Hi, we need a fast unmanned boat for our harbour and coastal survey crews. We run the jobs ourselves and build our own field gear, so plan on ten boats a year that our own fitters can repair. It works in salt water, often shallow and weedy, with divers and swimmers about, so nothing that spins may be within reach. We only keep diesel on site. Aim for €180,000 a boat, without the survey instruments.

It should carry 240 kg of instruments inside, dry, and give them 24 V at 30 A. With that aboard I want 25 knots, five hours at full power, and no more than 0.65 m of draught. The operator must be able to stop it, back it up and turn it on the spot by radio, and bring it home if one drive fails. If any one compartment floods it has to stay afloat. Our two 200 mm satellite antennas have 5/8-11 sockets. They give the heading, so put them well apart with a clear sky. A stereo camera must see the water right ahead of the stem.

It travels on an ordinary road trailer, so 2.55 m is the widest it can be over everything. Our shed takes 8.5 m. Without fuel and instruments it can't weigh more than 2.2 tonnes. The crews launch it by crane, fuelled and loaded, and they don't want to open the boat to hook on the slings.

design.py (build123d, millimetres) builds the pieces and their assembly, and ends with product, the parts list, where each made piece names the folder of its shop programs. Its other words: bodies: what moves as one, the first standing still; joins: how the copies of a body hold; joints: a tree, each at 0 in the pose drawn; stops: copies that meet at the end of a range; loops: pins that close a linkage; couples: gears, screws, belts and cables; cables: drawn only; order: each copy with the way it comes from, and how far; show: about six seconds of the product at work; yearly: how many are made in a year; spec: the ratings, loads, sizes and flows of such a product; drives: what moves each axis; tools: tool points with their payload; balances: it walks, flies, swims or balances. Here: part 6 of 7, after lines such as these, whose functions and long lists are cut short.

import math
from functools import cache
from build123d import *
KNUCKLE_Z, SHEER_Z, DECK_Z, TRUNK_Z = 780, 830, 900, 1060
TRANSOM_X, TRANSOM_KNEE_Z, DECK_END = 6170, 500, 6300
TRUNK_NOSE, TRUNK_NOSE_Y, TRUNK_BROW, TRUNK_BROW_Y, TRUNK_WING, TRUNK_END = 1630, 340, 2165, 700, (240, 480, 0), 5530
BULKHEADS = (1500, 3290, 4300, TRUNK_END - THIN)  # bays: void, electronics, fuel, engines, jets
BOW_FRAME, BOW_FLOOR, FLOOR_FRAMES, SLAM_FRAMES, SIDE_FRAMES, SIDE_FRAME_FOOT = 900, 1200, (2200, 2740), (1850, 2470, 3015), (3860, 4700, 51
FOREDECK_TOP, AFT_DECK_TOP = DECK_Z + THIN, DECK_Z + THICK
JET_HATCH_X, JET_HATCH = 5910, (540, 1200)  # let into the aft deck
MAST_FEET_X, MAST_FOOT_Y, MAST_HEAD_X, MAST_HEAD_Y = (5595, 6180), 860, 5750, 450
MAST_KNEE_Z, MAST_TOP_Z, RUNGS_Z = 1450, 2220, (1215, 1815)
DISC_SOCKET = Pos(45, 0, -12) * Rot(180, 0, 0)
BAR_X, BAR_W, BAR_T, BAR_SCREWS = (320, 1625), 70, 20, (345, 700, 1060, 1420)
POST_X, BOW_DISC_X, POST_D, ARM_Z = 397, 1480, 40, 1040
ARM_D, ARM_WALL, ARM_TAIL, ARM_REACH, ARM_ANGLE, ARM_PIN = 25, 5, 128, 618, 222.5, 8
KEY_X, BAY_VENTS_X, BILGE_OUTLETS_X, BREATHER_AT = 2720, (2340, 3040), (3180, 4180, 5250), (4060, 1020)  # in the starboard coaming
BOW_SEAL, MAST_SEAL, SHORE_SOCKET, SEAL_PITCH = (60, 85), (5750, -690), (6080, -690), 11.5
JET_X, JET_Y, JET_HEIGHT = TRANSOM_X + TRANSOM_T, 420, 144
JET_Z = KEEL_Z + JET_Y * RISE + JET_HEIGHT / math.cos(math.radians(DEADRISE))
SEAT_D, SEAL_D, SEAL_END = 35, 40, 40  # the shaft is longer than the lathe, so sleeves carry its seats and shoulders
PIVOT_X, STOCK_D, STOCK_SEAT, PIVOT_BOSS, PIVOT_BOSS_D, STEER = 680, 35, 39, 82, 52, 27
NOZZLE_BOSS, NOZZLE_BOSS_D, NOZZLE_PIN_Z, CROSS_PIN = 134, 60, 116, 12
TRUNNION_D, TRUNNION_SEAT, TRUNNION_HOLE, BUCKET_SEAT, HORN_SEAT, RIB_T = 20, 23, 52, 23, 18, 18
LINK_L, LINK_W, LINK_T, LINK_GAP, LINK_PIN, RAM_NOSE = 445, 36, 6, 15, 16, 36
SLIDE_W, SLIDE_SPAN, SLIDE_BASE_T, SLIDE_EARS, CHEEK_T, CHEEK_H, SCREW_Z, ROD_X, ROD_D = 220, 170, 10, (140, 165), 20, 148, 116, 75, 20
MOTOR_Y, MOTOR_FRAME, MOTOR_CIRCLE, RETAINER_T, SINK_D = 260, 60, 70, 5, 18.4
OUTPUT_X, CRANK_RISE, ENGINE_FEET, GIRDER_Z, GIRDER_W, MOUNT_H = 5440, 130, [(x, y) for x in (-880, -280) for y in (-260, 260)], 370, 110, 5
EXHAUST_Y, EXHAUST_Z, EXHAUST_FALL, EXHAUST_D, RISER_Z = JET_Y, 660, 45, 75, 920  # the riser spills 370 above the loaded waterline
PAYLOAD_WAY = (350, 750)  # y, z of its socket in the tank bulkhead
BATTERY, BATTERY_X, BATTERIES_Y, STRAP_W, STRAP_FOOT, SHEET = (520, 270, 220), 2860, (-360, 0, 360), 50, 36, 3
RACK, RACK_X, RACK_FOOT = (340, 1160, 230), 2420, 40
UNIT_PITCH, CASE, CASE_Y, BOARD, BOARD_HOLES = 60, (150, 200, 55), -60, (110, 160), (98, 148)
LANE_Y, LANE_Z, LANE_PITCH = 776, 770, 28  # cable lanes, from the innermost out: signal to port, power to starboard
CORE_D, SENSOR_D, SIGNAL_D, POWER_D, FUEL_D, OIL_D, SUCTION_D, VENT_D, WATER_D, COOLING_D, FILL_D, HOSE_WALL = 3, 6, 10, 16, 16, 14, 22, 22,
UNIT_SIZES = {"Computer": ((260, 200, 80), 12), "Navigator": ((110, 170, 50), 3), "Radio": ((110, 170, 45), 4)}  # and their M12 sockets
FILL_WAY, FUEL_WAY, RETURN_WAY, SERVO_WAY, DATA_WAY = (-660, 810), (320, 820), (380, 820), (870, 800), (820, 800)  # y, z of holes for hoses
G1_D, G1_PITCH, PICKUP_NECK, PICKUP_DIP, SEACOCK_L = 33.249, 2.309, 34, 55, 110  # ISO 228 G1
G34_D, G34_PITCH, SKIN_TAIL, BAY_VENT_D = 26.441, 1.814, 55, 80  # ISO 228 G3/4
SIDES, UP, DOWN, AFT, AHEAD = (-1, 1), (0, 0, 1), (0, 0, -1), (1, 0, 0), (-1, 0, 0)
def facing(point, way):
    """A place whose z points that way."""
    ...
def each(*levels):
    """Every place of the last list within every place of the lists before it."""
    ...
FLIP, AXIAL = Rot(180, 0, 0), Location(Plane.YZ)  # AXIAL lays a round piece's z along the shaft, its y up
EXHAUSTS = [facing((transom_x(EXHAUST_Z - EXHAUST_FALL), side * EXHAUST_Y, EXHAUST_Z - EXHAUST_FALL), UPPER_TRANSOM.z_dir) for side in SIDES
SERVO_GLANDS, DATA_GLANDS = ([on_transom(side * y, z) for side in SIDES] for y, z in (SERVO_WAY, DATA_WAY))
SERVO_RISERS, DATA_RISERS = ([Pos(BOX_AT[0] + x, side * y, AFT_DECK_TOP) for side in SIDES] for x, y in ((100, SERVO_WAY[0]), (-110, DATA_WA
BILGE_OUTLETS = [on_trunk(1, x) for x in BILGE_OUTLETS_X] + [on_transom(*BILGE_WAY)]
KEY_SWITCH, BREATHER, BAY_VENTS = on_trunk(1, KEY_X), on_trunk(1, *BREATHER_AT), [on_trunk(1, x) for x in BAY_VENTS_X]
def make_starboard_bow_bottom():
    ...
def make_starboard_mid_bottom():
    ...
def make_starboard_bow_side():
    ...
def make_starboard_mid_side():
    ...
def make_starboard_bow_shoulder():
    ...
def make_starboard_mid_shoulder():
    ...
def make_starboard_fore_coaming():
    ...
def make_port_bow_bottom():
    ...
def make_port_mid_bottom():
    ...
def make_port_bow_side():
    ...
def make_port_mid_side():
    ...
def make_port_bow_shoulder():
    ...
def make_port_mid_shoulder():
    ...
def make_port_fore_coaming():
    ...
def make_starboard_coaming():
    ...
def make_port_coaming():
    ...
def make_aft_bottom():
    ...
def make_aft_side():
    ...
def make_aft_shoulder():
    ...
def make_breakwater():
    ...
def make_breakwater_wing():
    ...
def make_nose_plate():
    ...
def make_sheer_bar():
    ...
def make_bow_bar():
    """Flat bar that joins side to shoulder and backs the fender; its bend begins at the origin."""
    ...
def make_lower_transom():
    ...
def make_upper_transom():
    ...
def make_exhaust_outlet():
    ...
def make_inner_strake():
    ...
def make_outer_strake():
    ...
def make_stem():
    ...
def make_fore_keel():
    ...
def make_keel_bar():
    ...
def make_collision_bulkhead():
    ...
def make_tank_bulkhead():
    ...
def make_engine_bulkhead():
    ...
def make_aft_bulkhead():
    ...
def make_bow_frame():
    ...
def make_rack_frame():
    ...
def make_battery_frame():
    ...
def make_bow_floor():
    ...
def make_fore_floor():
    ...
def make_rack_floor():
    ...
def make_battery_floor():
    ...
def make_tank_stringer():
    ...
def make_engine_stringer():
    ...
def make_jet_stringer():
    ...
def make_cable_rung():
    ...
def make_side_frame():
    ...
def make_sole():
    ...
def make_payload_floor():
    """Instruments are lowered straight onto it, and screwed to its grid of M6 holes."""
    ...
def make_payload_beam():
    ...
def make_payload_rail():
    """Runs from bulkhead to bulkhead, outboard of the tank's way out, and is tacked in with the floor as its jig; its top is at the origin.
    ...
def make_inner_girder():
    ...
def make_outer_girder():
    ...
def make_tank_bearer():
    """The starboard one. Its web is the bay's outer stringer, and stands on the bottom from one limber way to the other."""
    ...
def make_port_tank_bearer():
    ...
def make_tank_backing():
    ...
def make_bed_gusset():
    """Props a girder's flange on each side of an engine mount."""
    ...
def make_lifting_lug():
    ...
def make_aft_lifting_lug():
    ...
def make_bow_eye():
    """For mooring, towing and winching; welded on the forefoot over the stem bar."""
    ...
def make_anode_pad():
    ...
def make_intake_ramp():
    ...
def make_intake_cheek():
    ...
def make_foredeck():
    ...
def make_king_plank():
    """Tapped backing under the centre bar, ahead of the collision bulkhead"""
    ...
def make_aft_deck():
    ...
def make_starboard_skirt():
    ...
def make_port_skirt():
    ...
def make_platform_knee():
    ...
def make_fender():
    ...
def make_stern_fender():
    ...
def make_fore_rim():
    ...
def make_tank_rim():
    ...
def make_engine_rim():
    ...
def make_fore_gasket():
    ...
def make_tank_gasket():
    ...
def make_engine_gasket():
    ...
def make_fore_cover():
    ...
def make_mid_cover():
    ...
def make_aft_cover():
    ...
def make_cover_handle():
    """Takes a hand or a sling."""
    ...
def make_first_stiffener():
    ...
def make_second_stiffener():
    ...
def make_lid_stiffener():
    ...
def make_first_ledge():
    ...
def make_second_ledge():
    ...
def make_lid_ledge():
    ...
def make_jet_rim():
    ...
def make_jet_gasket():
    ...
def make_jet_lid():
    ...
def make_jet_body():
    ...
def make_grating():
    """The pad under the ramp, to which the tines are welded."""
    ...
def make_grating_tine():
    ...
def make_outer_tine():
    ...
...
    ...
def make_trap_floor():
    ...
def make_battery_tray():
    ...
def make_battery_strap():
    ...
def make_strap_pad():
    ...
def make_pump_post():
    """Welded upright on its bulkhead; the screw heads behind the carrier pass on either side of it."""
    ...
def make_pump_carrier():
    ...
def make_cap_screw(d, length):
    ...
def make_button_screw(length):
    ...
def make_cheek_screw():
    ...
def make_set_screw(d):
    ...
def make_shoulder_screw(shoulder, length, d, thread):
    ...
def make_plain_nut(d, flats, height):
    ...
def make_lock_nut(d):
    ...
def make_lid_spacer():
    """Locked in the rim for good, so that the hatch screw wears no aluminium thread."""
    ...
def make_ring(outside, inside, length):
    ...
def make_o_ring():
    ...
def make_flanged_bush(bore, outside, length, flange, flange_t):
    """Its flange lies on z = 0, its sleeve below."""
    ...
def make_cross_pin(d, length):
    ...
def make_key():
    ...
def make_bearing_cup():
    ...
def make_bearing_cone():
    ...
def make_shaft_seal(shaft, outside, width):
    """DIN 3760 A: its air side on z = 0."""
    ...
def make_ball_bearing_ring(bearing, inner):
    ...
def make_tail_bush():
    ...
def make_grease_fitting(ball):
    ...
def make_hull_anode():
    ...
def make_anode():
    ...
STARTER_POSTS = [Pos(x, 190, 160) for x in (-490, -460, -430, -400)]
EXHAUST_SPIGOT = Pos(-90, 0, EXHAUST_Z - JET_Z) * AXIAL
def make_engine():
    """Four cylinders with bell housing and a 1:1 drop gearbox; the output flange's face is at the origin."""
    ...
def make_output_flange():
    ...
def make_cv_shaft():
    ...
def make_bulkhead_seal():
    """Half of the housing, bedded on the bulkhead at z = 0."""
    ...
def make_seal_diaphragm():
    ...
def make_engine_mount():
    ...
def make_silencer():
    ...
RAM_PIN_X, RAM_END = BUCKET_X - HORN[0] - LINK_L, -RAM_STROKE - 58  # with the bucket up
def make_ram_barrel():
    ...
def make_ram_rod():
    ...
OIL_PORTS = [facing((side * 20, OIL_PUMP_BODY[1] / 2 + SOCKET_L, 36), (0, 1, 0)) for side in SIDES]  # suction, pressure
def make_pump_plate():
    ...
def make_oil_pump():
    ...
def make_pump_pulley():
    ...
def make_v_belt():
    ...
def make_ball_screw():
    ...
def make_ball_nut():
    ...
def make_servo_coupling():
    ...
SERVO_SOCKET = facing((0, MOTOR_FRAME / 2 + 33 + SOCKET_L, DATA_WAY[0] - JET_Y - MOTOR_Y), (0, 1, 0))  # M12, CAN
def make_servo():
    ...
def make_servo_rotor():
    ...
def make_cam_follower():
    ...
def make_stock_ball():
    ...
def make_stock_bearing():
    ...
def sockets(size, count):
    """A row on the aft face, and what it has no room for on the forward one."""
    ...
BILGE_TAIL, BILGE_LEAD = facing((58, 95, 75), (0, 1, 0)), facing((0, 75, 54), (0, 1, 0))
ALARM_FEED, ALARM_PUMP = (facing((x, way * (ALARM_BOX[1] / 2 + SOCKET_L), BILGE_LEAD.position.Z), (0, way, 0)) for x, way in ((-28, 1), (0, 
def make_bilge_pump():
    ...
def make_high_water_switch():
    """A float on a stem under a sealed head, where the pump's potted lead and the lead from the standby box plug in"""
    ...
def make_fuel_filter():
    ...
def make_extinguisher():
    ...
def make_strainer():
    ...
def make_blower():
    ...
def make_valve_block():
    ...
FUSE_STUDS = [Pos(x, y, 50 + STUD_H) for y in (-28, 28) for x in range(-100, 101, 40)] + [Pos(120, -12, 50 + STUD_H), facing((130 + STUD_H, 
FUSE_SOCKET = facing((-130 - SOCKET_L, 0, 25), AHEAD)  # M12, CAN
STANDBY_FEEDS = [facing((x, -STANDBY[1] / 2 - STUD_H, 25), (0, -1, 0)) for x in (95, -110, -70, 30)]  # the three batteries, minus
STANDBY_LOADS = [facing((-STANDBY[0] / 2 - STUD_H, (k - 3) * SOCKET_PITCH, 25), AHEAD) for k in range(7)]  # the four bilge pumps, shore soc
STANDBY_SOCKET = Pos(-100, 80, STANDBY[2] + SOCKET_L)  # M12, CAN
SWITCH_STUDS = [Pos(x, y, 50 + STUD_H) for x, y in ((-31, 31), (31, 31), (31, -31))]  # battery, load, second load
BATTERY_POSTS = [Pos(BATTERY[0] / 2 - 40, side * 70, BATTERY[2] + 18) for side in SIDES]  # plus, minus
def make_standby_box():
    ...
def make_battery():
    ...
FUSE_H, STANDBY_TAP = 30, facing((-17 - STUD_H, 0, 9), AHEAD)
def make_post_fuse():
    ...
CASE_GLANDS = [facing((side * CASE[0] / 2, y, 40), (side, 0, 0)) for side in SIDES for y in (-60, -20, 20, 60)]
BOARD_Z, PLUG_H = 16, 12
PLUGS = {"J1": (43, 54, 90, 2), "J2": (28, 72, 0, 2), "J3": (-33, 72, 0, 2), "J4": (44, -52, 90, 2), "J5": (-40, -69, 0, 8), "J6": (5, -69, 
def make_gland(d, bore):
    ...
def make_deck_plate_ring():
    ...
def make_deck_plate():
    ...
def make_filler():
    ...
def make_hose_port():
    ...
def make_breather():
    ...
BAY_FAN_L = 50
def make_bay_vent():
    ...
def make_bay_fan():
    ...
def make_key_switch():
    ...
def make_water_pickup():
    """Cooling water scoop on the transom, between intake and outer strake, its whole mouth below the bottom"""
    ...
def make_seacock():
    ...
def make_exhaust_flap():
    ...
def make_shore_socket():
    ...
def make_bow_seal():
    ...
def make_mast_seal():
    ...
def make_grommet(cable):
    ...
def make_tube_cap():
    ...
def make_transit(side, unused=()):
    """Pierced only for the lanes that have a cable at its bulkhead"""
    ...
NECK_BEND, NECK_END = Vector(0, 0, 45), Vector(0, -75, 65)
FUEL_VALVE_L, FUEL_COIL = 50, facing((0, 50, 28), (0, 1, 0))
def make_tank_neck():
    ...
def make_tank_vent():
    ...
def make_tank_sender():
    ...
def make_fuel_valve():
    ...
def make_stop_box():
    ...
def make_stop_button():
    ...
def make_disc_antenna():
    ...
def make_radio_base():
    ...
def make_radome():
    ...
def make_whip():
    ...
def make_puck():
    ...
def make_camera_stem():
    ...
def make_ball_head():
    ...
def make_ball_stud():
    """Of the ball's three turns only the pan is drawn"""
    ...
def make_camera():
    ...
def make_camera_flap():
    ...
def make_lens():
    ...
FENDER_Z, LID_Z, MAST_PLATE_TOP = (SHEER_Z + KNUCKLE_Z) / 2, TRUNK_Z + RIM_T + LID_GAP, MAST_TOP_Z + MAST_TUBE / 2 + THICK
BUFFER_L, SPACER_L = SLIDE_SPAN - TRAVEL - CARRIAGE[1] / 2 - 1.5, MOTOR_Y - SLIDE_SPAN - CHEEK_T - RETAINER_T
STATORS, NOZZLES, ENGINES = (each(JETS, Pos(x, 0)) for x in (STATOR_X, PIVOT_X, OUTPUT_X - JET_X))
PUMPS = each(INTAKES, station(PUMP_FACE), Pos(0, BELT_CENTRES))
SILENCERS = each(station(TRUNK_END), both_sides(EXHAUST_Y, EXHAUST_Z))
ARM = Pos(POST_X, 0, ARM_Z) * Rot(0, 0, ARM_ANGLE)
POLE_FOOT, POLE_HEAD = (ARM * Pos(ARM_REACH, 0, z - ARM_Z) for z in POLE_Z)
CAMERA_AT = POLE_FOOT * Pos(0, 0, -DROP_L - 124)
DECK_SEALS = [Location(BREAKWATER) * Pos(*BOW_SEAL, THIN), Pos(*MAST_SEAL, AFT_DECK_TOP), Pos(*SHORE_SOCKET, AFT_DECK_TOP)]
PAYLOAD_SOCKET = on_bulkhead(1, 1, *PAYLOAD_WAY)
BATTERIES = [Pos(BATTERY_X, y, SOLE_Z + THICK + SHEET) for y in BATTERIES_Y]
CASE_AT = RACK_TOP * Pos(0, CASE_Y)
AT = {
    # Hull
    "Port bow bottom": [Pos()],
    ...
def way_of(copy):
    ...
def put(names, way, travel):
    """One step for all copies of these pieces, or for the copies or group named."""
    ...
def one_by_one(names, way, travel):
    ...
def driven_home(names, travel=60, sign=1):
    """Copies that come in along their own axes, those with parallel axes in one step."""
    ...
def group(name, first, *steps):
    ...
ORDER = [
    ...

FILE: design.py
    put("Lid spacer", UP, 30), *one_by_one(["Fore gasket", "Tank gasket", "Engine gasket", "Jet gasket"], UP, 100), put("@cover", UP, 100), put("Jet lid", UP, 50), put("Hatch screw", UP, 30),
    put("Fender", AHEAD, 6500), put("Stern fender", AFT, 60),
    group("mast", "Aft hoop-1", put(["Lower rung", "Upper rung"], AHEAD, 60), put("Fore hoop", AHEAD, 60), put(["Mast foot", "Fore mast foot", "Mast sole"], DOWN, 30), put("Mast plate", UP, 30)),
    put("@mast", (0.3, 0, 1), 300), put("Mast screw", UP, 40),
    group("antenna pole", "Antenna pole-1", *driven_home("Antenna plug")), put("@antenna pole", UP, 50), put("Antenna bolt", DOWN, 50),
    put("Centre bar", UP, 50), put("Bar screw", UP, 50), put(["Antenna stalk", "Mast grommet", "Plate screw", "Whip", "Bow post"], UP, 50), put("Antenna nut", DOWN, 30), put("Disc antenna", UP, 40),
    *driven_home("Post pin", 80), put(["Radio base", "Radome"], UP, 50), put("Antenna screw", DOWN, 30),
    group("bow pole", "Bow pole-1", *driven_home("Pole plug"), *driven_home("Bow arm", sign=-1), put("Puck", UP, 40), put("Camera stem", DOWN, 40),
          put(["Ball head", "Ball stud"], DOWN, 40), put(["Camera", "Lens", "Camera flap"], DOWN, 30)),
    put("@bow pole", way_of("Bow arm-1"), 200), *driven_home("Arm pin"), put("Set screw", UP, 30), *driven_home("Tube cap", 20),
]

BEND = 3.5  # radius of every bend of a cable or hose, in its diameters
SHEATH, RED, GREY, HOSE = "black rubber", "red plastic", "light grey plastic", "dark grey plastic"


def lead(d, finish, first, second):
    """A cable or hose between two terminals. Each half is listed from its terminal outward: places, points, or dicts of the coordinates that change."""
    halves = []
    for terminal, *moves in (first, second):
        points = [terminal.position, (terminal * Pos(0, 0, BEND * d + 1)).position] if isinstance(terminal, Location) else [Vector(terminal)]
        for move in moves:
            move = [move.get(axis, old) for axis, old in zip("xyz", points[-1])] if isinstance(move, dict) else move
            points.append(move.position if isinstance(move, Location) else Vector(*move))
        halves.append(points)
    points = halves[0] + halves[1][::-1]
    ways = [(b - a).normalized() for a, b in zip(points, points[1:])]
    through = [["hull", points[0], ways[0]]]
    for corner, before, after in zip(points[1:], ways, ways[1:]):
        reach = BEND * d * math.tan(math.radians(before.get_angle(after)) / 2)
        if reach > d / 50:
            through += [["hull", corner - before * reach, before], ["hull", corner + after * reach, after]]
    return {"d": d, "finish": finish, "through": [*through, ["hull", points[-1], ways[-1]]]}


def socket(name, k):
    return AT[name][0] * sockets(*UNIT_SIZES[name])[k]


def fuse(k):
    return AT["Fuse block"][0] * FUSE_STUDS[k]


def lane(side, k, **more):
    """The move into a lane, counted from inboard."""
    return dict(y=side * (LANE_Y + k * LANE_PITCH), z=LANE_Z, **more)


def tier(k):
    """Leads cross the electronics bay one above another."""
    return dict(z=LANE_Z - 10 + 20 * k)


def to_signal_lane(terminal, k):
    return [terminal, dict(x=BATTERY_X + 100 - 40 * k), lane(-1, k)]


def to_power_lane(k):
    return [fuse(14 - k), tier(1.5), lane(1, k)]


def through_seal(seal, x, y, inside):
    return [seal * Pos(x, y, 72), seal * Pos(x, y, -inside)]


def up_the_mast(k):
    """From the radio or the navigator aft, through the deck and up the inside of the port fore leg."""
    hole, rake = (k - 1) * SEAL_PITCH, math.tan(math.radians(MAST_RAKE))
    leg = [(MAST_FEET_X[0] + (z - AFT_DECK_TOP) * rake + 1.3 * hole, 30 - y, z) for y, z in ((MAST_FOOT_Y, RUNGS_Z[0] - 120), (MAST_FOOT_Y, MAST_KNEE_Z - 7), (rung_geometry(MAST_TOP_Z - 150)[0] - 3, MAST_TOP_Z - 150))]
    return [*to_signal_lane((socket("Radio", 1), socket("Radio", 0), socket("Navigator", 0))[k], 4 + k), dict(x=MAST_SEAL[0] + hole),
            *through_seal(DECK_SEALS[1], hole, 0, AFT_DECK_TOP - LANE_Z)[::-1], *leg]


def plug(name):
    x, y, turned_by, poles = PLUGS[name]
    return CASE_AT * Pos(x, y, BOARD_Z + 1.6 + PLUG_H) * Rot(0, 0, turned_by) * Pos(2.54 * (poles - 1), 0)


ENTRIES = each(CASE_AT, CASE_GLANDS, Pos(0, 0, -14))  # the sheaths end inside the glands
FORE_OF_CASE, UNDER_PLATE, ON_FOREDECK = dict(x=RACK_X - CASE[0] / 2 - 62), MAST_TOP_Z - 50, FOREDECK_TOP + SIGNAL_D / 2 + 0.5
BESIDE_BAR = (BAR_W + SIGNAL_D) / 2 + 1
PLUS, MINUS = each(AT["Post fuse"], Pos(0, 0, FUSE_H)), each(BATTERIES, BATTERY_POSTS[1])  # navigation, service, start
SWITCH_IN, SWITCH_OUT, SWITCH_SPARE = (each(AT["Battery switch"], stud) for stud in SWITCH_STUDS)
COIL_IN, COIL_OUT = (each(AT["Battery switch"], Pos(side * 12, 0, 70)) for side in SIDES)
BILGE_FEEDS, BEFORE_TRANSIT = each(AT["High water switch"], ALARM_FEED), BULKHEADS[1] - 50
STANDBY_IN, ALWAYS_LIVE = (each(AT["Standby box"], studs) for studs in (STANDBY_FEEDS, STANDBY_LOADS))
SENDER, ENGINE_FRONT = AT["Tank sender"][0] * Pos(0, 0, 36), BULKHEADS[2] + 50
CONTROLLERS = [each(engine, [facing((x, -180, z), (0, -1, 0)) for x in (-710, -590) for z in (200, 260)]) for engine in ENGINES]

# Three 24 V rails, each with its own 100 Ah battery, post fuse and remote switch; both alternators (55 A each) charge them through the splitter in the fuse block.
#   Start, 400 A on 70 mm2: the two starters, one at a time, and the engine controllers.
#   Navigation, 10 A: computer 60 W, which feeds navigator 6 W, radio 25 W and camera 8 W through their data leads; control board 3.2 A.
#   Service, 125 A on 70 mm2: steering servos 21 A each (52 A peak, 10 mm2), blowers and fuel valves (2.5 mm2). Stud 5 (30 A, 4 mm2) and the computer's socket 8 go to the payload's socket.
# The standby box is fed from the post fuses, ahead of the switches: bilge pumps, the battery bay's fan, the key switch and shore charging (40 A) work with the boat switched off.
# Each pump (2.1 A, 1.5 mm2), the fan and the key switch (0.75 mm2) has a 5 A fuse and a lead of its own. Two more cores in each pump's lead read its bay's high-water switch;
# the box reports high water, pump currents and blown fuses over CAN to the computer, which raises the alarm by radio.
# Each servo has its driver, brake output and encoder built in; one lead brings its supply from the stop contactor in the fuse block, another its own CAN channel from the computer.
# Each engine's controller takes throttle and gear from the CAN backbone and returns its speed, oil level and coolant level; the tank sender is on the same backbone.
# The oil pumps stand still in neutral, so the computer sets each bucket to no thrust before it opens the clutch.
# Q1 to Q4 of the control board drive the bucket valves (1.3 A each) through J5 and J6, which also read the stroke sensors.
# Stop: deck button and the extinguisher's pressure switch (J2), radio stop (J3) and watchdog relay in series feed J4, which holds both engines' run relays, the bucket valves
# and the stop contactor, behind which are the servos, the blowers and the fuel valves.
# Hoses go over their tails with two clips at each end, and leads are tied to rungs, frames and mast; laps, clips and ties are left off
CABLES = [
    # Batteries to their switches and the fuse block
    *[lead(POWER_D, RED, [PLUS[k], tier(7 - 2 * k)], [SWITCH_IN[k], tier(7 - 2 * k), dict(x=PLUS[k].position.X)]) for k in range(3)],
    *[lead(POWER_D, SHEATH, [MINUS[k], tier(6 - 2 * k)], [fuse(1 + k), tier(6 - 2 * k), dict(x=MINUS[k].position.X)]) for k in range(2)],
    *[lead(POWER_D, RED, [SWITCH_OUT[k]], [fuse(6 + k)]) for k in range(2)],
    # The alternators' charge comes back along the starter leads, and on to the splitter and the common negative
    lead(POWER_D, RED, [SWITCH_SPARE[2]], [fuse(12)]),
    lead(POWER_D, SHEATH, [MINUS[2] * facing((-9, 0, -8), AHEAD), dict(x=BATTERY_X + 80, z=fuse(13).position.Z)], [fuse(13)]),
    # The key switch, fed from its fuse in the standby box, pulses the on or the off coils of all three
    lead(SENSOR_D, RED, [ALWAYS_LIVE[6], dict(y=RACK[1] / 2 - 60), dict(x=KEY_X + 200, y=RACK[1] / 2)], [KEY_SWITCH * FLIP * Pos(-5, 0, 40)]),
    lead(SENSOR_D, SHEATH, [KEY_SWITCH * FLIP * Pos(5, 0, 40)], [COIL_IN[0], tier(0), dict(x=RACK_X - RACK[0] / 2 - 40), dict(y=RACK[1] / 2 + 100)]),
    *[lead(SENSOR_D, SHEATH, [COIL_OUT[k]], [COIL_IN[k + 1]]) for k in range(2)],
    # Starters: to the starboard engine, and on round the engines' fronts to the port one
    *[lead(POWER_D, finish, [start, dict(z=LANE_Z), lane(1, 1 + k)], [post, dict(z=LANE_Z - 170), dict(y=lane(1, 1 + k)["y"]), dict(z=LANE_Z)])
      for k, (finish, start, post) in enumerate(zip((SHEATH, RED), (MINUS[2], SWITCH_OUT[2]), each(ENGINES[1], STARTER_POSTS[2:])))],
    *[lead(POWER_D, finish, *[[engine * STARTER_POSTS[k], dict(z=JET_Z + 220 + 20 * k), dict(x=ENGINE_FRONT + 40)] for engine in ENGINES]) for k, finish in enumerate((SHEATH, RED))],
    # On the rack: computer, navigator, radio and control case
    lead(SIGNAL_D, SHEATH, [fuse(4), tier(0)], [socket("Computer", 6), tier(0)]),
    lead(SIGNAL_D, GREY, [AT["Fuse block"][0] * FUSE_SOCKET], [socket("Computer", 7)]),
    lead(SIGNAL_D, GREY, [socket("Radio", 3), tier(0)], [socket("Computer", 1), tier(0)]),
    lead(SIGNAL_D, GREY, [socket("Navigator", 2), tier(1)], [socket("Computer", 2), tier(1)]),
    lead(SIGNAL_D, GREY, [ENTRIES[2], FORE_OF_CASE, tier(2)], [socket("Computer", 3), tier(2)]),
    lead(SIGNAL_D, SHEATH, [ENTRIES[3], FORE_OF_CASE, tier(1)], [fuse(0), tier(1)]),
    # Stop circuit: extinguisher, deck button, radio stop, contactor, run relays
    lead(SENSOR_D, RED, [AT["Extinguisher"][0] * facing((20, 185, 81), AFT), dict(y=lane(1, 8)["y"]), dict(z=LANE_Z), dict(x=BATTERY_X - 60), tier(8.5), dict(y=-RACK[1] / 2)],
         [AT["Stop box"][0] * FLIP * Pos(6, 0, 24)]),
    lead(SIGNAL_D, SHEATH, [ENTRIES[0], FORE_OF_CASE], [AT["Stop box"][0] * FLIP * Pos(-4, 0, 24)]),
    lead(SIGNAL_D, SHEATH, [ENTRIES[1], FORE_OF_CASE, tier(0)], [socket("Radio", 2), tier(0)]),
    lead(SIGNAL_D, SHEATH, [ENTRIES[7], dict(x=2 * RACK_X - FORE_OF_CASE["x"]), tier(3)], [fuse(3), tier(3)]),
    lead(SIGNAL_D, SHEATH, to_signal_lane(ENTRIES[6], 1), [CONTROLLERS[0][2], dict(y=lane(-1, 1)["y"]), dict(z=LANE_Z)]),
    # CAN backbone by way of the tank sender; backbone and run circuit go on to the starboard engine
    lead(SIGNAL_D, GREY, to_signal_lane(socket("Computer", 0), 0), [SENDER * Pos(-18, 6), dict(z=LANE_Z), lane(-1, 0, x=SENDER.position.X - 70)]),
    lead(SIGNAL_D, GREY, [SENDER * Pos(-8, -14), dict(z=LANE_Z), lane(-1, 0, x=SENDER.position.X - 45)], [CONTROLLERS[0][3], dict(y=lane(-1, 0)["y"]), dict(z=LANE_Z)]),
    *[lead(SIGNAL_D, finish, *[[plugs[k], plugs[k] * Pos(0, 0, 80), dict(x=ENGINE_FRONT)] for plugs in CONTROLLERS]) for k, finish in enumerate((SHEATH, GREY))],
    # In the control case: the cores of each lead to their plug
    *[lead(CORE_D, GREY, [entry.position, entry * Pos(0, 0, -10)], [plug(name).position, dict(z=CASE_AT.position.Z + 41 + 4 * (k % 4))])
      for k, (entry, name) in enumerate(zip(ENTRIES, ("J2", "J3", "J7", "J1", "J6", "J5", "J4", "J4")))],
    # Standby box: its feeds, its CAN lead, the fan and the shore socket
    *[lead(SIGNAL_D, RED, [tap.position, dict(x=tap.position.X - 40 - 20 * (k // 2)), dict(y=feed.position.Y), dict(x=feed.position.X)], [feed.position])
      for k, (tap, feed) in enumerate(zip(each(AT["Post fuse"], STANDBY_TAP), STANDBY_IN))],
    lead(SIGNAL_D, SHEATH, [(MINUS[0] * Pos(9, 0, -8)).position, dict(x=STANDBY_IN[3].position.X)], [STANDBY_IN[3].position]),
    lead(SIGNAL_D, GREY, [AT["Standby box"][0] * STANDBY_SOCKET], [socket("Computer", 9), tier(0), dict(y=CASE_Y), tier(10.5)]),
    lead(SENSOR_D, SHEATH, [ALWAYS_LIVE[5], dict(y=LANE_Y - 90)], [BAY_VENTS[1] * FLIP * Pos(0, 0, BAY_FAN_L), BAY_VENTS[1] * Pos(0, 0, -100)]),
    lead(POWER_D, SHEATH, [ALWAYS_LIVE[4], dict(y=LANE_Y - 190), dict(x=BULKHEADS[1] - 90, y=lane(1, 7)["y"], z=LANE_Z + 120), dict(z=LANE_Z), dict(x=TRUNK_END + 35), dict(x=TRUNK_END + 130, z=DECK_Z - 85),
                           dict(y=-JET_HATCH[1] / 2, z=DECK_Z - 80)], [DECK_SEALS[2] * FLIP * Pos(0, 0, 22)]),
    # Bilge pumps: one lead to the head of each carrier, above the waterline, and the pump's own from there
    lead(SIGNAL_D, SHEATH, [ALWAYS_LIVE[0], dict(y=0)], [BILGE_FEEDS[0], dict(z=ALWAYS_LIVE[0].position.Z)]),
    *[lead(SIGNAL_D, SHEATH, [ALWAYS_LIVE[k], dict(y=LANE_Y - 300), dict(x=BEFORE_TRANSIT, y=lane(1, n)["y"]), dict(z=LANE_Z), dict(x=x), dict(z=z)], [BILGE_FEEDS[k], dict(z=z), dict(x=x, y=JET_Y / 2)])
      for k, n, x, z in ((1, 0, BULKHEADS[2] - 120, LANE_Z - 80), (2, 9, BULKHEADS[3] - 115, LANE_Z + 75), (3, 10, TRUNK_END + 55, LANE_Z + 75))],
    *[lead(SIGNAL_D, SHEATH, [head * ALARM_PUMP], [pump * BILGE_LEAD]) for head, pump in zip(AT["High water switch"], AT["Bilge pump"])],
    # The payload's supply and Ethernet
    lead(SIGNAL_D, SHEATH, [fuse(5), tier(-0.5)], [PAYLOAD_SOCKET * FLIP * Pos(8, 0, 22)]),
    lead(SIGNAL_D, GREY, [socket("Computer", 8), tier(9.5), dict(x=BATTERY_X, y=PAYLOAD_WAY[0] - 20), dict(z=PAYLOAD_WAY[1])], [PAYLOAD_SOCKET * FLIP * Pos(-8, 0, 22)]),
    # Fuel valves and blowers
    lead(SIGNAL_D, SHEATH, [*to_power_lane(5), dict(x=SENDER.position.X - 50), tier(4.5)], [AT["Fuel valve"][1] * FUEL_COIL, tier(4.5), dict(x=SENDER.position.X - 50, y=2 * FUEL_VALVE_L)]),
    lead(SENSOR_D, SHEATH, *[[valve * facing((side * 15, 35, 28), (side, 0, 0)), dict(x=SENDER.position.X - 50)] for side, valve in zip(SIDES, AT["Fuel valve"])]),
    lead(SIGNAL_D, SHEATH, to_power_lane(3), [AT["Blower"][1] * facing((0, -35, 160), (0, -1, 0)), lane(1, 3)]),
    lead(SIGNAL_D, SHEATH, *[[blower * facing((0, -35, 185), (0, -1, 0))] for blower in AT["Blower"]]),

    # Mast: whip, radio and disc antenna
    lead(SIGNAL_D, SHEATH, up_the_mast(1), [AT["Whip"][0] * FLIP * Pos(0, 0, 24), dict(z=UNDER_PLATE), (MAST_HEAD_X, -MAST_HEAD_Y + 40, UNDER_PLATE)]),
    lead(SIGNAL_D, GREY, [*up_the_mast(0), (MAST_HEAD_X - 45, -MAST_HEAD_Y, MAST_TOP_Z - 70), dict(z=MAST_PLATE_TOP + 30)], [AT["Radio base"][0] * Rot(0, 0, 45) * facing((-40, 0, 30), AHEAD)]),
    lead(SIGNAL_D, SHEATH, up_the_mast(2), [AT["Disc antenna"][1] * DISC_SOCKET, dict(z=UNDER_PLATE), (MAST_HEAD_X + 20, -MAST_HEAD_Y + 40, UNDER_PLATE)]),
    # Bow: the camera's lead hangs slack to the stem and lies beside the centre bar; puck and disc antenna
    lead(SIGNAL_D, SHEATH, [CAMERA_AT * Pos(95, 0), CAMERA_AT * Pos(95, 0, 130), POLE_FOOT * Pos(10, 24, 0), POLE_FOOT * Pos(-90, 24, -30), POLE_FOOT * Pos(-200, 24, -130),
                            (130, -270, SHEER_Z + 10), (250, -130, ON_FOREDECK + 8), (POST_X, -BESIDE_BAR, ON_FOREDECK), dict(x=BAR_SCREWS[1]), dict(x=BAR_SCREWS[2] - 60, y=-2 * BESIDE_BAR),
                            dict(x=BAR_SCREWS[3] - 120, y=-BESIDE_BAR), dict(x=BOW_DISC_X + 40), dict(x=BAR_X[1] - 55, z=BAR_TOP + 12), *through_seal(DECK_SEALS[0], 0, -SEAL_PITCH, 70)],
         [socket("Computer", 4), tier(4)]),
    lead(SENSOR_D, SHEATH, [POLE_HEAD * facing((-21, 0, 1), DOWN), ARM * Pos(ARM_REACH - 21, 0, 16.5), ARM * Pos(60, 0, 16.5), ARM * Pos(20, -33, 16.5), (POST_X - 40, BESIDE_BAR + 1, ON_FOREDECK - 2),
                            dict(x=BOW_DISC_X + 40), *through_seal(DECK_SEALS[0], 0, SEAL_PITCH, 70)], [socket("Computer", 5), tier(4)]),
    lead(SENSOR_D, GREY, [AT["Disc antenna"][0] * DISC_SOCKET, dict(z=BAR_TOP + 70), *through_seal(DECK_SEALS[0], 0, 0, 95)], [socket("Navigator", 1), tier(4)]),
    # Hoses: fill and vent fall all the way to the tank; each bilge pump has its own hose and outlet, 280 or more above the loaded waterline
    lead(FILL_D, HOSE, [(AT["Filler"][0] * Pos(0, 0, -60)).position, AT["Filler"][0] * Pos(0, 0, -260), (BULKHEADS[2] + 50, *FILL_WAY), dict(x=BULKHEADS[2] - 50)],
         [AT["Tank neck"][0] * facing(NECK_END, NECK_END - NECK_BEND)]),
    lead(VENT_D, HOSE, [AT["Tank vent"][0] * Pos(0, 0, 45), dict(z=DECK_Z)], [BREATHER * FLIP * Pos(0, 0, SKIN_TAIL)]),
    *[lead(WATER_D, HOSE, [pump * BILGE_TAIL, dict(z=z)], [outlet * FLIP * Pos(0, 0, SKIN_TAIL)]) for pump, outlet, z in zip(AT["Bilge pump"], BILGE_OUTLETS, 3 * [DECK_Z + 20] + [LANE_Z - 70])],
]
for k, side in enumerate(SIDES):
    engine, valve, strainer, fuel_filter, ram = (AT[name][k] for name in ("Engine", "Valve block", "Strainer", "Fuel filter", "Ram barrel"))
    across = [dict(y=-SERVO_WAY[0], z=DECK_Z - 80)] if side < 0 else []
    data_way = [dict(x=JET_HATCH_X), dict(x=TRANSOM_X - 100, y=-DATA_WAY[0])] if side < 0 else [dict(x=JET_HATCH_X), dict(x=TRANSOM_X - 20, z=LANE_Z - 30), dict(y=DATA_WAY[0])]
    CABLES += [
        # Steering servo: supply and CAN; bucket valve and stroke sensor
        lead(POWER_D, SHEATH, [*to_power_lane(4 + 2 * k), dict(x=TRUNK_END + 100), *across, SERVO_GLANDS[k] * Pos(0, 0, -70), SERVO_GLANDS[k] * Pos(0, 0, 50)],
             [(AT["Servo"][k] * Pos(-side * 17, MOTOR_FRAME / 2 + 16, 158)).position, dict(x=SERVO_RISERS[k].position.X, y=side * SERVO_WAY[0]), dict(z=DECK_Z - 68)]),
        lead(SIGNAL_D, GREY, [socket("Computer", 11 - k), dict(x=RACK_X - RACK[0] / 2 - 30 - 20 * k), dict(y=-RACK[1] / 2 - 180 - 20 * k), lane(-1, 7 + k, x=FLOOR_FRAMES[1]), *data_way,
                              DATA_GLANDS[k] * Pos(0, 0, -60), DATA_GLANDS[k] * Pos(0, 0, 50)], [AT["Servo"][k] * SERVO_SOCKET, dict(x=DATA_RISERS[k].position.X), dict(z=DECK_Z - 68)]),
        lead(SIGNAL_D, GREY, [*to_signal_lane(ENTRIES[5 - k], 2 + k), dict(x=TRUNK_END + 55 + 25 * k)], [valve * facing((0, 110, 45), (0, 1, 0)), dict(z=LANE_Z - 15 + 15 * k)]),
        lead(SENSOR_D, GREY, [ram * FLIP * Pos(0, 0, -RAM_END)], [valve * facing((0, -75, 40), (0, -1, 0)), dict(z=ram.position.Z)]),
        # Oil from the valve's tank to the pump (16 bore, 0.7 m/s) and back (8 bore), and to both ends of the ram.
        # The pump gives 6.9 l/min at the 800 rpm idle and 8 from 930 rpm on: at idle the bucket is down in 2.1 s and up in 2.7 s
        *[lead(d, SHEATH, [PUMPS[k] * port], [valve * Pos(end * 25, 30, 80)]) for end, port, d in zip(SIDES, OIL_PORTS, (SUCTION_D, OIL_D))],
        *[lead(OIL_D, SHEATH, [ram * facing((0, 53, 50 * end - 95), (0, 1, 0)), dict(z=JET_Z + 50 + 20 * end)], [valve * Pos(end * 25, -40, 80)]) for end in SIDES],
        # Fuel from the tank through the filter to the engine, and back
        lead(FUEL_D, HOSE, [AT["Fuel valve"][k] * Pos(0, 0, FUEL_VALVE_L), dict(y=fuel_filter.position.Y)], [fuel_filter * Pos(0, 100, 86), dict(x=SENDER.position.X)]),
        lead(FUEL_D, HOSE, [fuel_filter * facing((0, 115, 56), (0, 1, 0)), dict(x=BULKHEADS[2] - 70, y=side * FUEL_WAY[0]), dict(z=FUEL_WAY[1]), dict(x=ENGINE_FRONT + 15)],
             [engine * facing((-955, -side * 60, 450), AHEAD)]),
        lead(FUEL_D, HOSE, [SENDER * Pos(12, side * 10), dict(z=RETURN_WAY[1]), dict(x=BULKHEADS[2] - 160, y=side * RETURN_WAY[0]), dict(x=ENGINE_FRONT + 15)],
             [engine * facing((-955, 0, 450), AHEAD)]),
        # Cooling water from the pickup through seacock and strainer to the gearbox cooler; it leaves with the exhaust
        lead(COOLING_D, HOSE, [AT["Seacock"][k] * Pos(0, 0, SEACOCK_L), dict(x=OUTPUT_X - 140)], [strainer * Pos(0, 95, 106), dict(x=OUTPUT_X - 140)]),
        lead(COOLING_D, HOSE, [strainer * facing((0, 110, 66), (0, 1, 0))], [engine * facing((-180, side * 95, 170), (0, side, 0)), dict(z=LANE_Z - 57)]),
        # Exhaust from the riser through the silencer to the transom
        lead(EXHAUST_D + 8, SHEATH, [(engine * EXHAUST_SPIGOT).position], [(SILENCERS[k] * Pos(0, 0, -35)).position]),
        lead(EXHAUST_D + 8, SHEATH, [(SILENCERS[k] * Pos(0, 0, 390)).position], [(EXHAUSTS[k] * Pos(0, 0, -70)).position, EXHAUSTS[k] * Pos(0, 0, -145)]),
    ]


def placed(name, piece):
    return [place * piece for place in AT[name]]


if __name__ == "__main__":
    assembly = Compound(children=[
        *placed("Port bow bottom", make_port_bow_bottom()),  # Port bow bottom
        *placed("Port mid bottom", make_port_mid_bottom()),  # Port mid bottom
        *placed("Port bow side", make_port_bow_side()),  # Port bow side
        *placed("Port mid side", make_port_mid_side()),  # Port mid side
        *placed("Port bow shoulder", make_port_bow_shoulder()),  # Port bow shoulder
        *placed("Port mid shoulder", make_port_mid_shoulder()),  # Port mid shoulder
        *placed("Port fore coaming", make_port_fore_coaming()),  # Port fore coaming
        *placed("Port skirt", make_port_skirt()),  # Port skirt
        *placed("Starboard bow bottom", make_starboard_bow_bottom()),  # Starboard bow bottom
        *placed("Starboard mid bottom", make_starboard_mid_bottom()),  # Starboard mid bottom
        *placed("Starboard bow side", make_starboard_bow_side()),  # Starboard bow side
        *placed("Starboard mid side", make_starboard_mid_side()),  # Starboard mid side
        *placed("Starboard bow shoulder", make_starboard_bow_shoulder()),  # Starboard bow shoulder
        *placed("Starboard mid shoulder", make_starboard_mid_shoulder()),  # Starboard mid shoulder
        *placed("Starboard fore coaming", make_starboard_fore_coaming()),  # Starboard fore coaming
        *placed("Starboard skirt", make_starboard_skirt()),  # Starboard skirt
        *placed("Aft bottom", make_aft_bottom()),  # Aft bottom
        *placed("Aft side", make_aft_side()),  # Aft side
        *placed("Aft shoulder", make_aft_shoulder()),  # Aft shoulder
        *placed("Port coaming", make_port_coaming()),  # Port coaming
        *placed("Starboard coaming", make_starboard_coaming()),  # Starboard coaming
        *placed("Breakwater", make_breakwater()),  # Breakwater
        *placed("Breakwater wing", make_breakwater_wing()),  # Breakwater wing
        *placed("Nose plate", make_nose_plate()),  # Nose plate
        *placed("Sheer bar", make_sheer_bar()),  # Sheer bar
        *placed("Bow bar", make_bow_bar()),  # Bow bar
        *placed("Lower transom", make_lower_transom()),  # Lower transom
        *placed("Upper transom", make_upper_transom()),  # Upper transom
        *placed("Exhaust outlet", make_exhaust_outlet()),  # Exhaust outlet
        *placed("Inner strake", make_inner_strake()),  # Inner strake
        *placed("Outer strake", make_outer_strake()),  # Outer strake
        *placed("Stem", make_stem()),  # Stem
        *placed("Fore keel", make_fore_keel()),  # Fore keel
        *placed("Keel bar", make_keel_bar()),  # Keel bar
        *placed("Collision bulkhead", make_collision_bulkhead()),  # Collision bulkhead
        *placed("Tank bulkhead", make_tank_bulkhead()),  # Tank bulkhead
        *placed("Engine bulkhead", make_engine_bulkhead()),  # Engine bulkhead
        *placed("Aft bulkhead", make_aft_bulkhead()),  # Aft bulkhead
        *placed("Bow frame", make_bow_frame()),  # Bow frame
        *placed("Bow floor", make_bow_floor()),  # Bow floor
        *placed("Rack frame", make_rack_frame()),  # Rack frame
        *placed("Battery frame", make_battery_frame()),  # Battery frame
        *placed("Fore floor", make_fore_floor()),  # Fore floor
        *placed("Rack floor", make_rack_floor()),  # Rack floor
        *placed("Battery floor", make_battery_floor()),  # Battery floor
        *placed("Tank stringer", make_tank_stringer()),  # Tank stringer
        *placed("Engine stringer", make_engine_stringer()),  # Engine stringer
        *placed("Jet stringer", make_jet_stringer()),  # Jet stringer
        *placed("Side frame", make_side_frame()),  # Side frame
        *placed("Cable rung", make_cable_rung()),  # Cable rung
        *placed("Sole", make_sole()),  # Sole
        *placed("Payload floor", make_payload_floor()),  # Payload floor
        *placed("Payload beam", make_payload_beam()),  # Payload beam
        *placed("Payload rail", make_payload_rail()),  # Payload rail
        *placed("Payload screw", make_cap_screw(8, 55)),  # Payload screw
        *placed("Inner girder", make_inner_girder()),  # Inner girder
        *placed("Outer girder", make_outer_girder()),  # Outer girder
        *placed("Bed gusset", make_bed_gusset()),  # Bed gusset
        *placed("Port tank bearer", make_port_tank_bearer()),  # Port tank bearer
        *placed("Tank bearer", make_tank_bearer()),  # Tank bearer
        *placed("Tank backing", make_tank_backing()),  # Tank backing
        *placed("Pump post", make_pump_post()),  # Pump post
        *placed("Air trap", make_air_trap()),  # Air trap
        *placed("Trap floor", make_trap_floor()),  # Trap floor
        *placed("Lifting lug", make_lifting_lug()),  # Lifting lug
        *placed("Aft lifting lug", make_aft_lifting_lug()),  # Aft lifting lug
        *placed("Bow eye", make_bow_eye()),  # Bow eye
        *placed("Anode pad", make_anode_pad()),  # Anode pad
        *placed("Hull anode", make_hull_anode()),  # Hull anode
        *placed("Hull anode screw", make_cap_screw(8, 25)),  # Hull anode screw
        *placed("Intake ramp", make_intake_ramp()),  # Intake ramp
        *placed("Intake cheek", make_intake_cheek()),  # Intake cheek
        *placed("Foredeck", make_foredeck()),  # Foredeck
        *placed("King plank", make_king_plank()),  # King plank
        *placed("Aft deck", make_aft_deck()),  # Aft deck
        *placed("Platform knee", make_platform_knee()),  # Platform knee
        *placed("Mast backing", make_mast_backing()),  # Mast backing
        *placed("Fender", make_fender()),  # Fender
        *placed("Stern fender", make_stern_fender()),  # Stern fender
        *placed("Fore rim", make_fore_rim()),  # Fore rim
        *placed("Fore gasket", make_fore_gasket()),  # Fore gasket
        *placed("Tank rim", make_tank_rim()),  # Tank rim
        *placed("Tank gasket", make_tank_gasket()),  # Tank gasket
        *placed("Engine rim", make_engine_rim()),  # Engine rim
        *placed("Engine gasket", make_engine_gasket()),  # Engine gasket
        *placed("Fore cover", make_fore_cover()),  # Fore cover
        *placed("Mid cover", make_mid_cover()),  # Mid cover
        *placed("Aft cover", make_aft_cover()),  # Aft cover
        *placed("Cover handle", make_cover_handle()),  # Cover handle
        *placed("Deck plate ring", make_deck_plate_ring()),  # Deck plate ring
        *placed("Deck plate", make_deck_plate()),  # Deck plate
        *placed("Deck plate screw", make_button_screw(16)),  # Deck plate screw
        *placed("Deck plate nut", make_lock_nut(6)),  # Deck plate nut
        *placed("First stiffener", make_first_stiffener()),  # First stiffener
        *placed("Second stiffener", make_second_stiffener()),  # Second stiffener
        *placed("Lid stiffener", make_lid_stiffener()),  # Lid stiffener
        *placed("First ledge", make_first_ledge()),  # First ledge
        *placed("Second ledge", make_second_ledge()),  # Second ledge
        *placed("Lid ledge", make_lid_ledge()),  # Lid ledge
        *placed("Jet rim", make_jet_rim()),  # Jet rim
        *placed("Jet gasket", make_jet_gasket()),  # Jet gasket
        *placed("Jet lid", make_jet_lid()),  # Jet lid
        *placed("Lid spacer", make_lid_spacer()),  # Lid spacer
        *placed("Hatch screw", make_button_screw(16)),  # Hatch screw
        *placed("Jet body", make_jet_body()),  # Jet body
        *placed("Body seal", make_ring(16, 10.7, 1.5)),  # Body seal
        *placed("Body screw", make_cap_screw(10, 25)),  # Body screw
        *placed("Grating", make_grating()),  # Grating
        *placed("Grating tine", make_grating_tine()),  # Grating tine
        *placed("Outer tine", make_outer_tine()),  # Outer tine
        *placed("Grating seal", make_ring(14, 8.7, 1)),  # Grating seal
        *placed("Grating screw", make_cap_screw(8, 16)),  # Grating screw
        *placed("Inspection gasket", make_inspection_gasket()),  # Inspection gasket
        *placed("Inspection cover", make_inspection_cover()),  # Inspection cover
        *placed("Cover screw", make_cap_screw(6, 20)),  # Cover screw
        *placed("Bearing housing", make_bearing_housing()),  # Bearing housing
        *placed("O ring", make_o_ring()),  # O ring
        *placed("Grease nipple", make_grease_fitting(6.5)),  # Grease nipple
        *placed("Grease relief", make_grease_fitting(5)),  # Grease relief
        *placed("Housing seal", make_ring(16, 10.7, 1.5)),  # Housing seal
        *placed("Housing screw", make_cap_screw(10, 40)),  # Housing screw
        *placed("Face seal seat", make_ring(58, 42, 9.5)),  # Face seal seat
        *placed("Face seal head", make_ring(56, SEAL_D, 30)),  # Face seal head
        *placed("Aft seal", make_shaft_seal(SEAL_D, 62, 7)),  # Aft seal
        *placed("Front seal", make_shaft_seal(50, 72, 8)),  # Front seal
        *placed("Bearing cup", make_bearing_cup()),  # Bearing cup
        *placed("Bearing cone", make_bearing_cone()),  # Bearing cone
        *placed("Bearing shim", make_bearing_shim()),  # Bearing shim
        *placed("Bearing cap", make_bearing_cap()),  # Bearing cap
        *placed("Pump plate", make_pump_plate()),  # Pump plate
        *placed("Cap screw", make_cap_screw(8, 35)),  # Cap screw
        *placed("Jet shaft", make_jet_shaft()),  # Jet shaft
        *placed("Bearing sleeve", make_bearing_sleeve()),  # Bearing sleeve
        *placed("Shaft spacer", make_shaft_spacer()),  # Shaft spacer
        *placed("Key", make_key()),  # Key
        *placed("Coupling flange", make_coupling_flange()),  # Coupling flange
        *placed("Impeller", make_impeller()),  # Impeller
        *placed("Tail sleeve", make_tail_sleeve()),  # Tail sleeve
        *placed("Shaft washer", make_shaft_washer()),  # Shaft washer
        *placed("Shaft screw", make_cap_screw(12, 30)),  # Shaft screw
        *placed("Impeller housing", make_impeller_housing()),  # Impeller housing
        *placed("Wear ring", make_wear_ring()),  # Wear ring
        *placed("Ring screw", make_set_screw(6)),  # Ring screw
        *placed("Stator", make_stator()),  # Stator
        *placed("Tail bush", make_tail_bush()),  # Tail bush
        *placed("Tie bolt", make_cap_screw(10, 140)),  # Tie bolt
        *placed("Nozzle", make_nozzle()),  # Nozzle
        *placed("Steering stock", make_steering_stock()),  # Steering stock
        *placed("Pintle", make_pintle()),  # Pintle
        *placed("Pivot bush", make_flanged_bush(STOCK_D, STOCK_SEAT, 16, 47, 2)),  # Pivot bush
        *placed("Nozzle pin", make_cross_pin(CROSS_PIN, 60)),  # Nozzle pin
        *placed("Bucket", make_bucket()),  # Bucket
        *placed("Bucket bush", make_flanged_bush(TRUNNION_D, BUCKET_SEAT, 11.5, 30, 1.5)),  # Bucket bush
        *placed("Horn bush", make_flanged_bush(LINK_PIN, HORN_SEAT, 6, 24, 1)),  # Horn bush
        *placed("Trunnion", make_shoulder_screw(TRUNNION_D, 40, 16, 22)),  # Trunnion
        *placed("Bucket link", make_bucket_link()),  # Bucket link
        *placed("Link spacer", make_link_spacer()),  # Link spacer
        *placed("Eye bush", make_ring(HORN_SEAT, LINK_PIN, 12)),  # Eye bush
        *placed("Link pin", make_shoulder_screw(LINK_PIN, 30, 12, 18)),  # Link pin
        *placed("Link washer", make_ring(30, 17, 3)),  # Link washer
        *placed("Link nut", make_lock_nut(12)),  # Link nut
        *placed("Ram barrel", make_ram_barrel()),  # Ram barrel
        *placed("Ram rod", make_ram_rod()),  # Ram rod
        *placed("Ram nut", make_plain_nut(RAM_NOSE, 50, 14)),  # Ram nut
        *placed("Anode", make_anode()),  # Anode
        *placed("Anode screw", make_cap_screw(6, 20)),  # Anode screw
        *placed("Oil pump", make_oil_pump()),  # Oil pump
        *placed("Pump pulley", make_pump_pulley()),  # Pump pulley
        *placed("Pump screw", make_cap_screw(8, 20)),  # Pump screw
        *placed("V belt", make_v_belt()),  # V belt
        *placed("Engine", make_engine()),  # Engine
        *placed("Output flange", make_output_flange()),  # Output flange
        *placed("Engine mount", make_engine_mount()),  # Engine mount
        *placed("Mount nut", make_lock_nut(12)),  # Mount nut
        *placed("Mount screw", make_cap_screw(12, 30)),  # Mount screw
        *placed("CV shaft", make_cv_shaft()),  # CV shaft
        *placed("Jet flange screw", make_cap_screw(8, 20)),  # Jet flange screw
        *placed("Engine flange screw", make_cap_screw(8, 25)),  # Engine flange screw
        *placed("Bulkhead seal", make_bulkhead_seal()),  # Bulkhead seal
        *placed("Seal diaphragm", make_seal_diaphragm()),  # Seal diaphragm
        *placed("Seal screw", make_button_screw(16)),  # Seal screw
        *placed("Shaft guard", make_shaft_guard()),  # Shaft guard
        *placed("Guard flange", make_guard_flange()),  # Guard flange
        *placed("Guard screw", make_cap_screw(6, 14)),  # Guard screw
        *placed("Silencer", make_silencer()),  # Silencer
        *placed("Silencer screw", make_cap_screw(6, 14)),  # Silencer screw
        *placed("Exhaust flap", make_exhaust_flap()),  # Exhaust flap
        *placed("Water pickup", make_water_pickup()),  # Water pickup
        *placed("Pickup nut", make_plain_nut(G1_D, 46, 8)),  # Pickup nut
        *placed("Seacock", make_seacock()),  # Seacock
        *placed("Hose port", make_hose_port()),  # Hose port
        *placed("Hose nut", make_plain_nut(G34_D, 36, 8)),  # Hose nut
        *placed("Pedestal", make_pedestal()),  # Pedestal
        *placed("Stock bearing", make_stock_bearing()),  # Stock bearing
        *placed("Stock ball", make_stock_ball()),  # Stock ball
        *placed("Stock collar", make_ring(57, STOCK_D - 0.06, 15)),  # Stock collar
        *placed("Pedestal screw", make_cap_screw(8, 35)),  # Pedestal screw
        *placed("Tiller hub", make_tiller_hub()),  # Tiller hub
        *placed("Hub pin", make_cross_pin(CROSS_PIN, 60)),  # Hub pin
        *placed("Tiller", make_tiller()),  # Tiller
        *placed("Tiller screw", make_cap_screw(6, 25)),  # Tiller screw
        *placed("Slide base", make_slide_base()),  # Slide base
        *placed("Slide screw", make_cap_screw(8, 30)),  # Slide screw
        *placed("Deck washer", make_ring(21, 8.4, 4)),  # Deck washer
        *placed("Deck nut", make_lock_nut(8)),  # Deck nut
        *placed("Inner cheek", make_inner_cheek()),  # Inner cheek
        *placed("Outer cheek", make_outer_cheek()),  # Outer cheek
        *placed("Cheek screw", make_cheek_screw()),  # Cheek screw
        *placed("Guide rod", make_guide_rod()),  # Guide rod
        *placed("Carriage", make_carriage()),  # Carriage
        *placed("Carriage bush", make_flanged_bush(ROD_D, ROD_D + 3, 21.5, 30, 1.5)),  # Carriage bush
        *placed("End buffer", make_ring(36, ROD_D - 0.5, BUFFER_L)),  # End buffer
        *placed("Ball screw", make_ball_screw()),  # Ball screw
        *placed("Ball nut", make_ball_nut()),  # Ball nut
        *placed("Cam follower", make_cam_follower()),  # Cam follower
        *placed("Nut screw", make_cap_screw(5, 20)),  # Nut screw
        *placed("Fixed inner ring", make_ball_bearing_ring(FIXED_BEARING, True)),  # Fixed inner ring
        *placed("Fixed outer ring", make_ball_bearing_ring(FIXED_BEARING, False)),  # Fixed outer ring
        *placed("Loose inner ring", make_ball_bearing_ring(LOOSE_BEARING, True)),  # Loose inner ring
        *placed("Loose outer ring", make_ball_bearing_ring(LOOSE_BEARING, False)),  # Loose outer ring
        *placed("Screw lock nut", make_plain_nut(12, 19, 8)),  # Screw lock nut
        *placed("Bearing retainer", make_bearing_retainer()),  # Bearing retainer
        *placed("Servo coupling", make_servo_coupling()),  # Servo coupling
        *placed("Motor spacer", make_ring(10, 5.3, SPACER_L)),  # Motor spacer
        *placed("Servo", make_servo()),  # Servo
        *placed("Servo rotor", make_servo_rotor()),  # Servo rotor
        *placed("Motor screw", make_cap_screw(5, 90)),  # Motor screw
        *placed("Motor box", make_motor_box()),  # Motor box
        *placed("Box end", make_box_end()),  # Box end
        *placed("Box brow", make_box_brow()),  # Box brow
        *placed("Box screw", make_button_screw(10)),  # Box screw
        *placed("Tiller hood", make_tiller_hood()),  # Tiller hood
        *placed("Inner hood end", make_inner_hood_end()),  # Inner hood end
        *placed("Outer hood end", make_outer_hood_end()),  # Outer hood end
        *placed("Hood screw", make_button_screw(10)),  # Hood screw
        *placed("Fore hoop", make_fore_hoop()),  # Fore hoop
        *placed("Aft hoop", make_aft_hoop()),  # Aft hoop
        *placed("Lower rung", make_lower_rung()),  # Lower rung
        *placed("Upper rung", make_upper_rung()),  # Upper rung
        *placed("Mast foot", make_mast_foot()),  # Mast foot
        *placed("Fore mast foot", make_fore_mast_foot()),  # Fore mast foot
        *placed("Mast sole", make_mast_sole()),  # Mast sole
        *placed("Mast screw", make_cap_screw(10, 30)),  # Mast screw
        *placed("Mast plate", make_mast_plate()),  # Mast plate
        *placed("Plate screw", make_button_screw(10)),  # Plate screw
        *placed("Mast grommet", make_grommet(SIGNAL_D)),  # Mast grommet
        *placed("Antenna pole", make_antenna_pole()),  # Antenna pole
        *placed("Antenna plug", make_antenna_plug()),  # Antenna plug
        *placed("Antenna bolt", make_cap_screw(12, 30)),  # Antenna bolt
        *placed("Antenna stalk", make_antenna_stalk()),  # Antenna stalk
        *placed("Disc antenna", make_disc_antenna()),  # Disc antenna
        *placed("Radio base", make_radio_base()),  # Radio base
        *placed("Radome", make_radome()),  # Radome
        *placed("Antenna screw", make_cap_screw(6, 16)),  # Antenna screw
        *placed("Whip", make_whip()),  # Whip
        *placed("Antenna nut", make_plain_nut(12, 18, 10.8)),  # Antenna nut
        *placed("Centre bar", make_centre_bar()),  # Centre bar
        *placed("Bar screw", make_cap_screw(8, 35)),  # Bar screw
        *placed("Bow post", make_bow_post()),  # Bow post
        *placed("Post pin", make_cross_pin(ARM_PIN, BAR_W)),  # Post pin
        *placed("Bow arm", make_bow_arm()),  # Bow arm
        *placed("Set screw", make_set_screw(10)),  # Set screw
        *placed("Arm pin", make_cross_pin(ARM_PIN, POST_D)),  # Arm pin
        *placed("Tube cap", make_tube_cap()),  # Tube cap
        *placed("Bow pole", make_bow_pole()),  # Bow pole
        *placed("Pole plug", make_pole_plug()),  # Pole plug
        *placed("Puck", make_puck()),  # Puck
        *placed("Camera stem", make_camera_stem()),  # Camera stem
        *placed("Ball head", make_ball_head()),  # Ball head
        *placed("Ball stud", make_ball_stud()),  # Ball stud
        *placed("Camera", make_camera()),  # Camera
        *placed("Lens", make_lens()),  # Lens
        *placed("Camera flap", make_camera_flap()),  # Camera flap
        *placed("Filler", make_filler()),  # Filler
        *placed("Filler nut", make_plain_nut(60, 75, 10)),  # Filler nut
        *placed("Stop box", make_stop_box()),  # Stop box
        *placed("Stop button", make_stop_button()),  # Stop button
        *placed("Stop nut", make_plain_nut(22, 30, 6)),  # Stop nut
        *placed("Key switch", make_key_switch()),  # Key switch
        *placed("Breather", make_breather()),  # Breather
        *placed("Bay vent", make_bay_vent()),  # Bay vent
        *placed("Bay fan", make_bay_fan()),  # Bay fan
        *placed("Vent nut", make_plain_nut(BAY_VENT_D, 92, 10)),  # Vent nut
        *placed("Bow seal", make_bow_seal()),  # Bow seal
        *placed("Mast seal", make_mast_seal()),  # Mast seal
        *placed("Shore socket", make_shore_socket()),  # Shore socket
        *placed("Payload socket", make_shore_socket()),  # Payload socket
        *placed("Seal nut", make_plain_nut(40, 50, 8)),  # Seal nut
        *placed("Gland", make_gland(25, POWER_D + 0.5)),  # Gland
        *placed("Gland nut", make_plain_nut(25, 32, 6)),  # Gland nut
        *placed("Data gland", make_gland(20, SIGNAL_D + 0.5)),  # Data gland
        *placed("Data nut", make_plain_nut(20, 26, 6)),  # Data nut
        *placed("Tank shell", make_tank_shell()),  # Tank shell
        *placed("Tank end", make_tank_end()),  # Tank end
        *placed("Tank baffle", make_tank_baffle()),  # Tank baffle
        *placed("Tank top", make_tank_top()),  # Tank top
        *placed("Tank lug", make_tank_lug()),  # Tank lug
        *placed("Tank screw", make_cap_screw(8, 25)),  # Tank screw
        *placed("Flange gasket", make_flange_gasket()),  # Flange gasket
        *placed("Tank neck", make_tank_neck()),  # Tank neck
        *placed("Tank sender", make_tank_sender()),  # Tank sender
        *placed("Tank vent", make_tank_vent()),  # Tank vent
        *placed("Fuel valve", make_fuel_valve()),  # Fuel valve
        *placed("Fitting screw", make_button_screw(16)),  # Fitting screw
        *placed("Bilge pump", make_bilge_pump()),  # Bilge pump
        *placed("High water switch", make_high_water_switch()),  # High water switch
        *placed("Pump carrier", make_pump_carrier()),  # Pump carrier
        *placed("Bilge screw", make_cap_screw(6, 12)),  # Bilge screw
        *placed("Carrier screw", make_cap_screw(6, 16)),  # Carrier screw
        *placed("Standby box", make_standby_box()),  # Standby box
        *placed("Fuel filter", make_fuel_filter()),  # Fuel filter
        *placed("Extinguisher", make_extinguisher()),  # Extinguisher
        *placed("Strainer", make_strainer()),  # Strainer
        *placed("Blower", make_blower()),  # Blower
        *placed("Valve block", make_valve_block()),  # Valve block
        *placed("Bulkhead screw", make_cap_screw(6, 14)),  # Bulkhead screw
        *placed("Signal transit", make_transit(-1)),  # Signal transit
        *placed("Aft signal transit", make_transit(-1, unused=(0, 1))),  # Aft signal transit
        *placed("Power transit", make_transit(1)),  # Power transit
        *placed("Engine power transit", make_transit(1, unused=(0, 5))),  # Engine power transit
        *placed("Aft power transit", make_transit(1, unused=(0, 1, 2, 3, 5, 8, 9))),  # Aft power transit
        *placed("Filler grommet", make_grommet(FILL_D)),  # Filler grommet
        *placed("Water grommet", make_grommet(COOLING_D)),  # Water grommet
        *placed("Battery tray", make_battery_tray()),  # Battery tray
        *placed("Battery", make_battery()),  # Battery
        *placed("Post fuse", make_post_fuse()),  # Post fuse
        *placed("Strap pad", make_strap_pad()),  # Strap pad
        *placed("Battery strap", make_battery_strap()),  # Battery strap
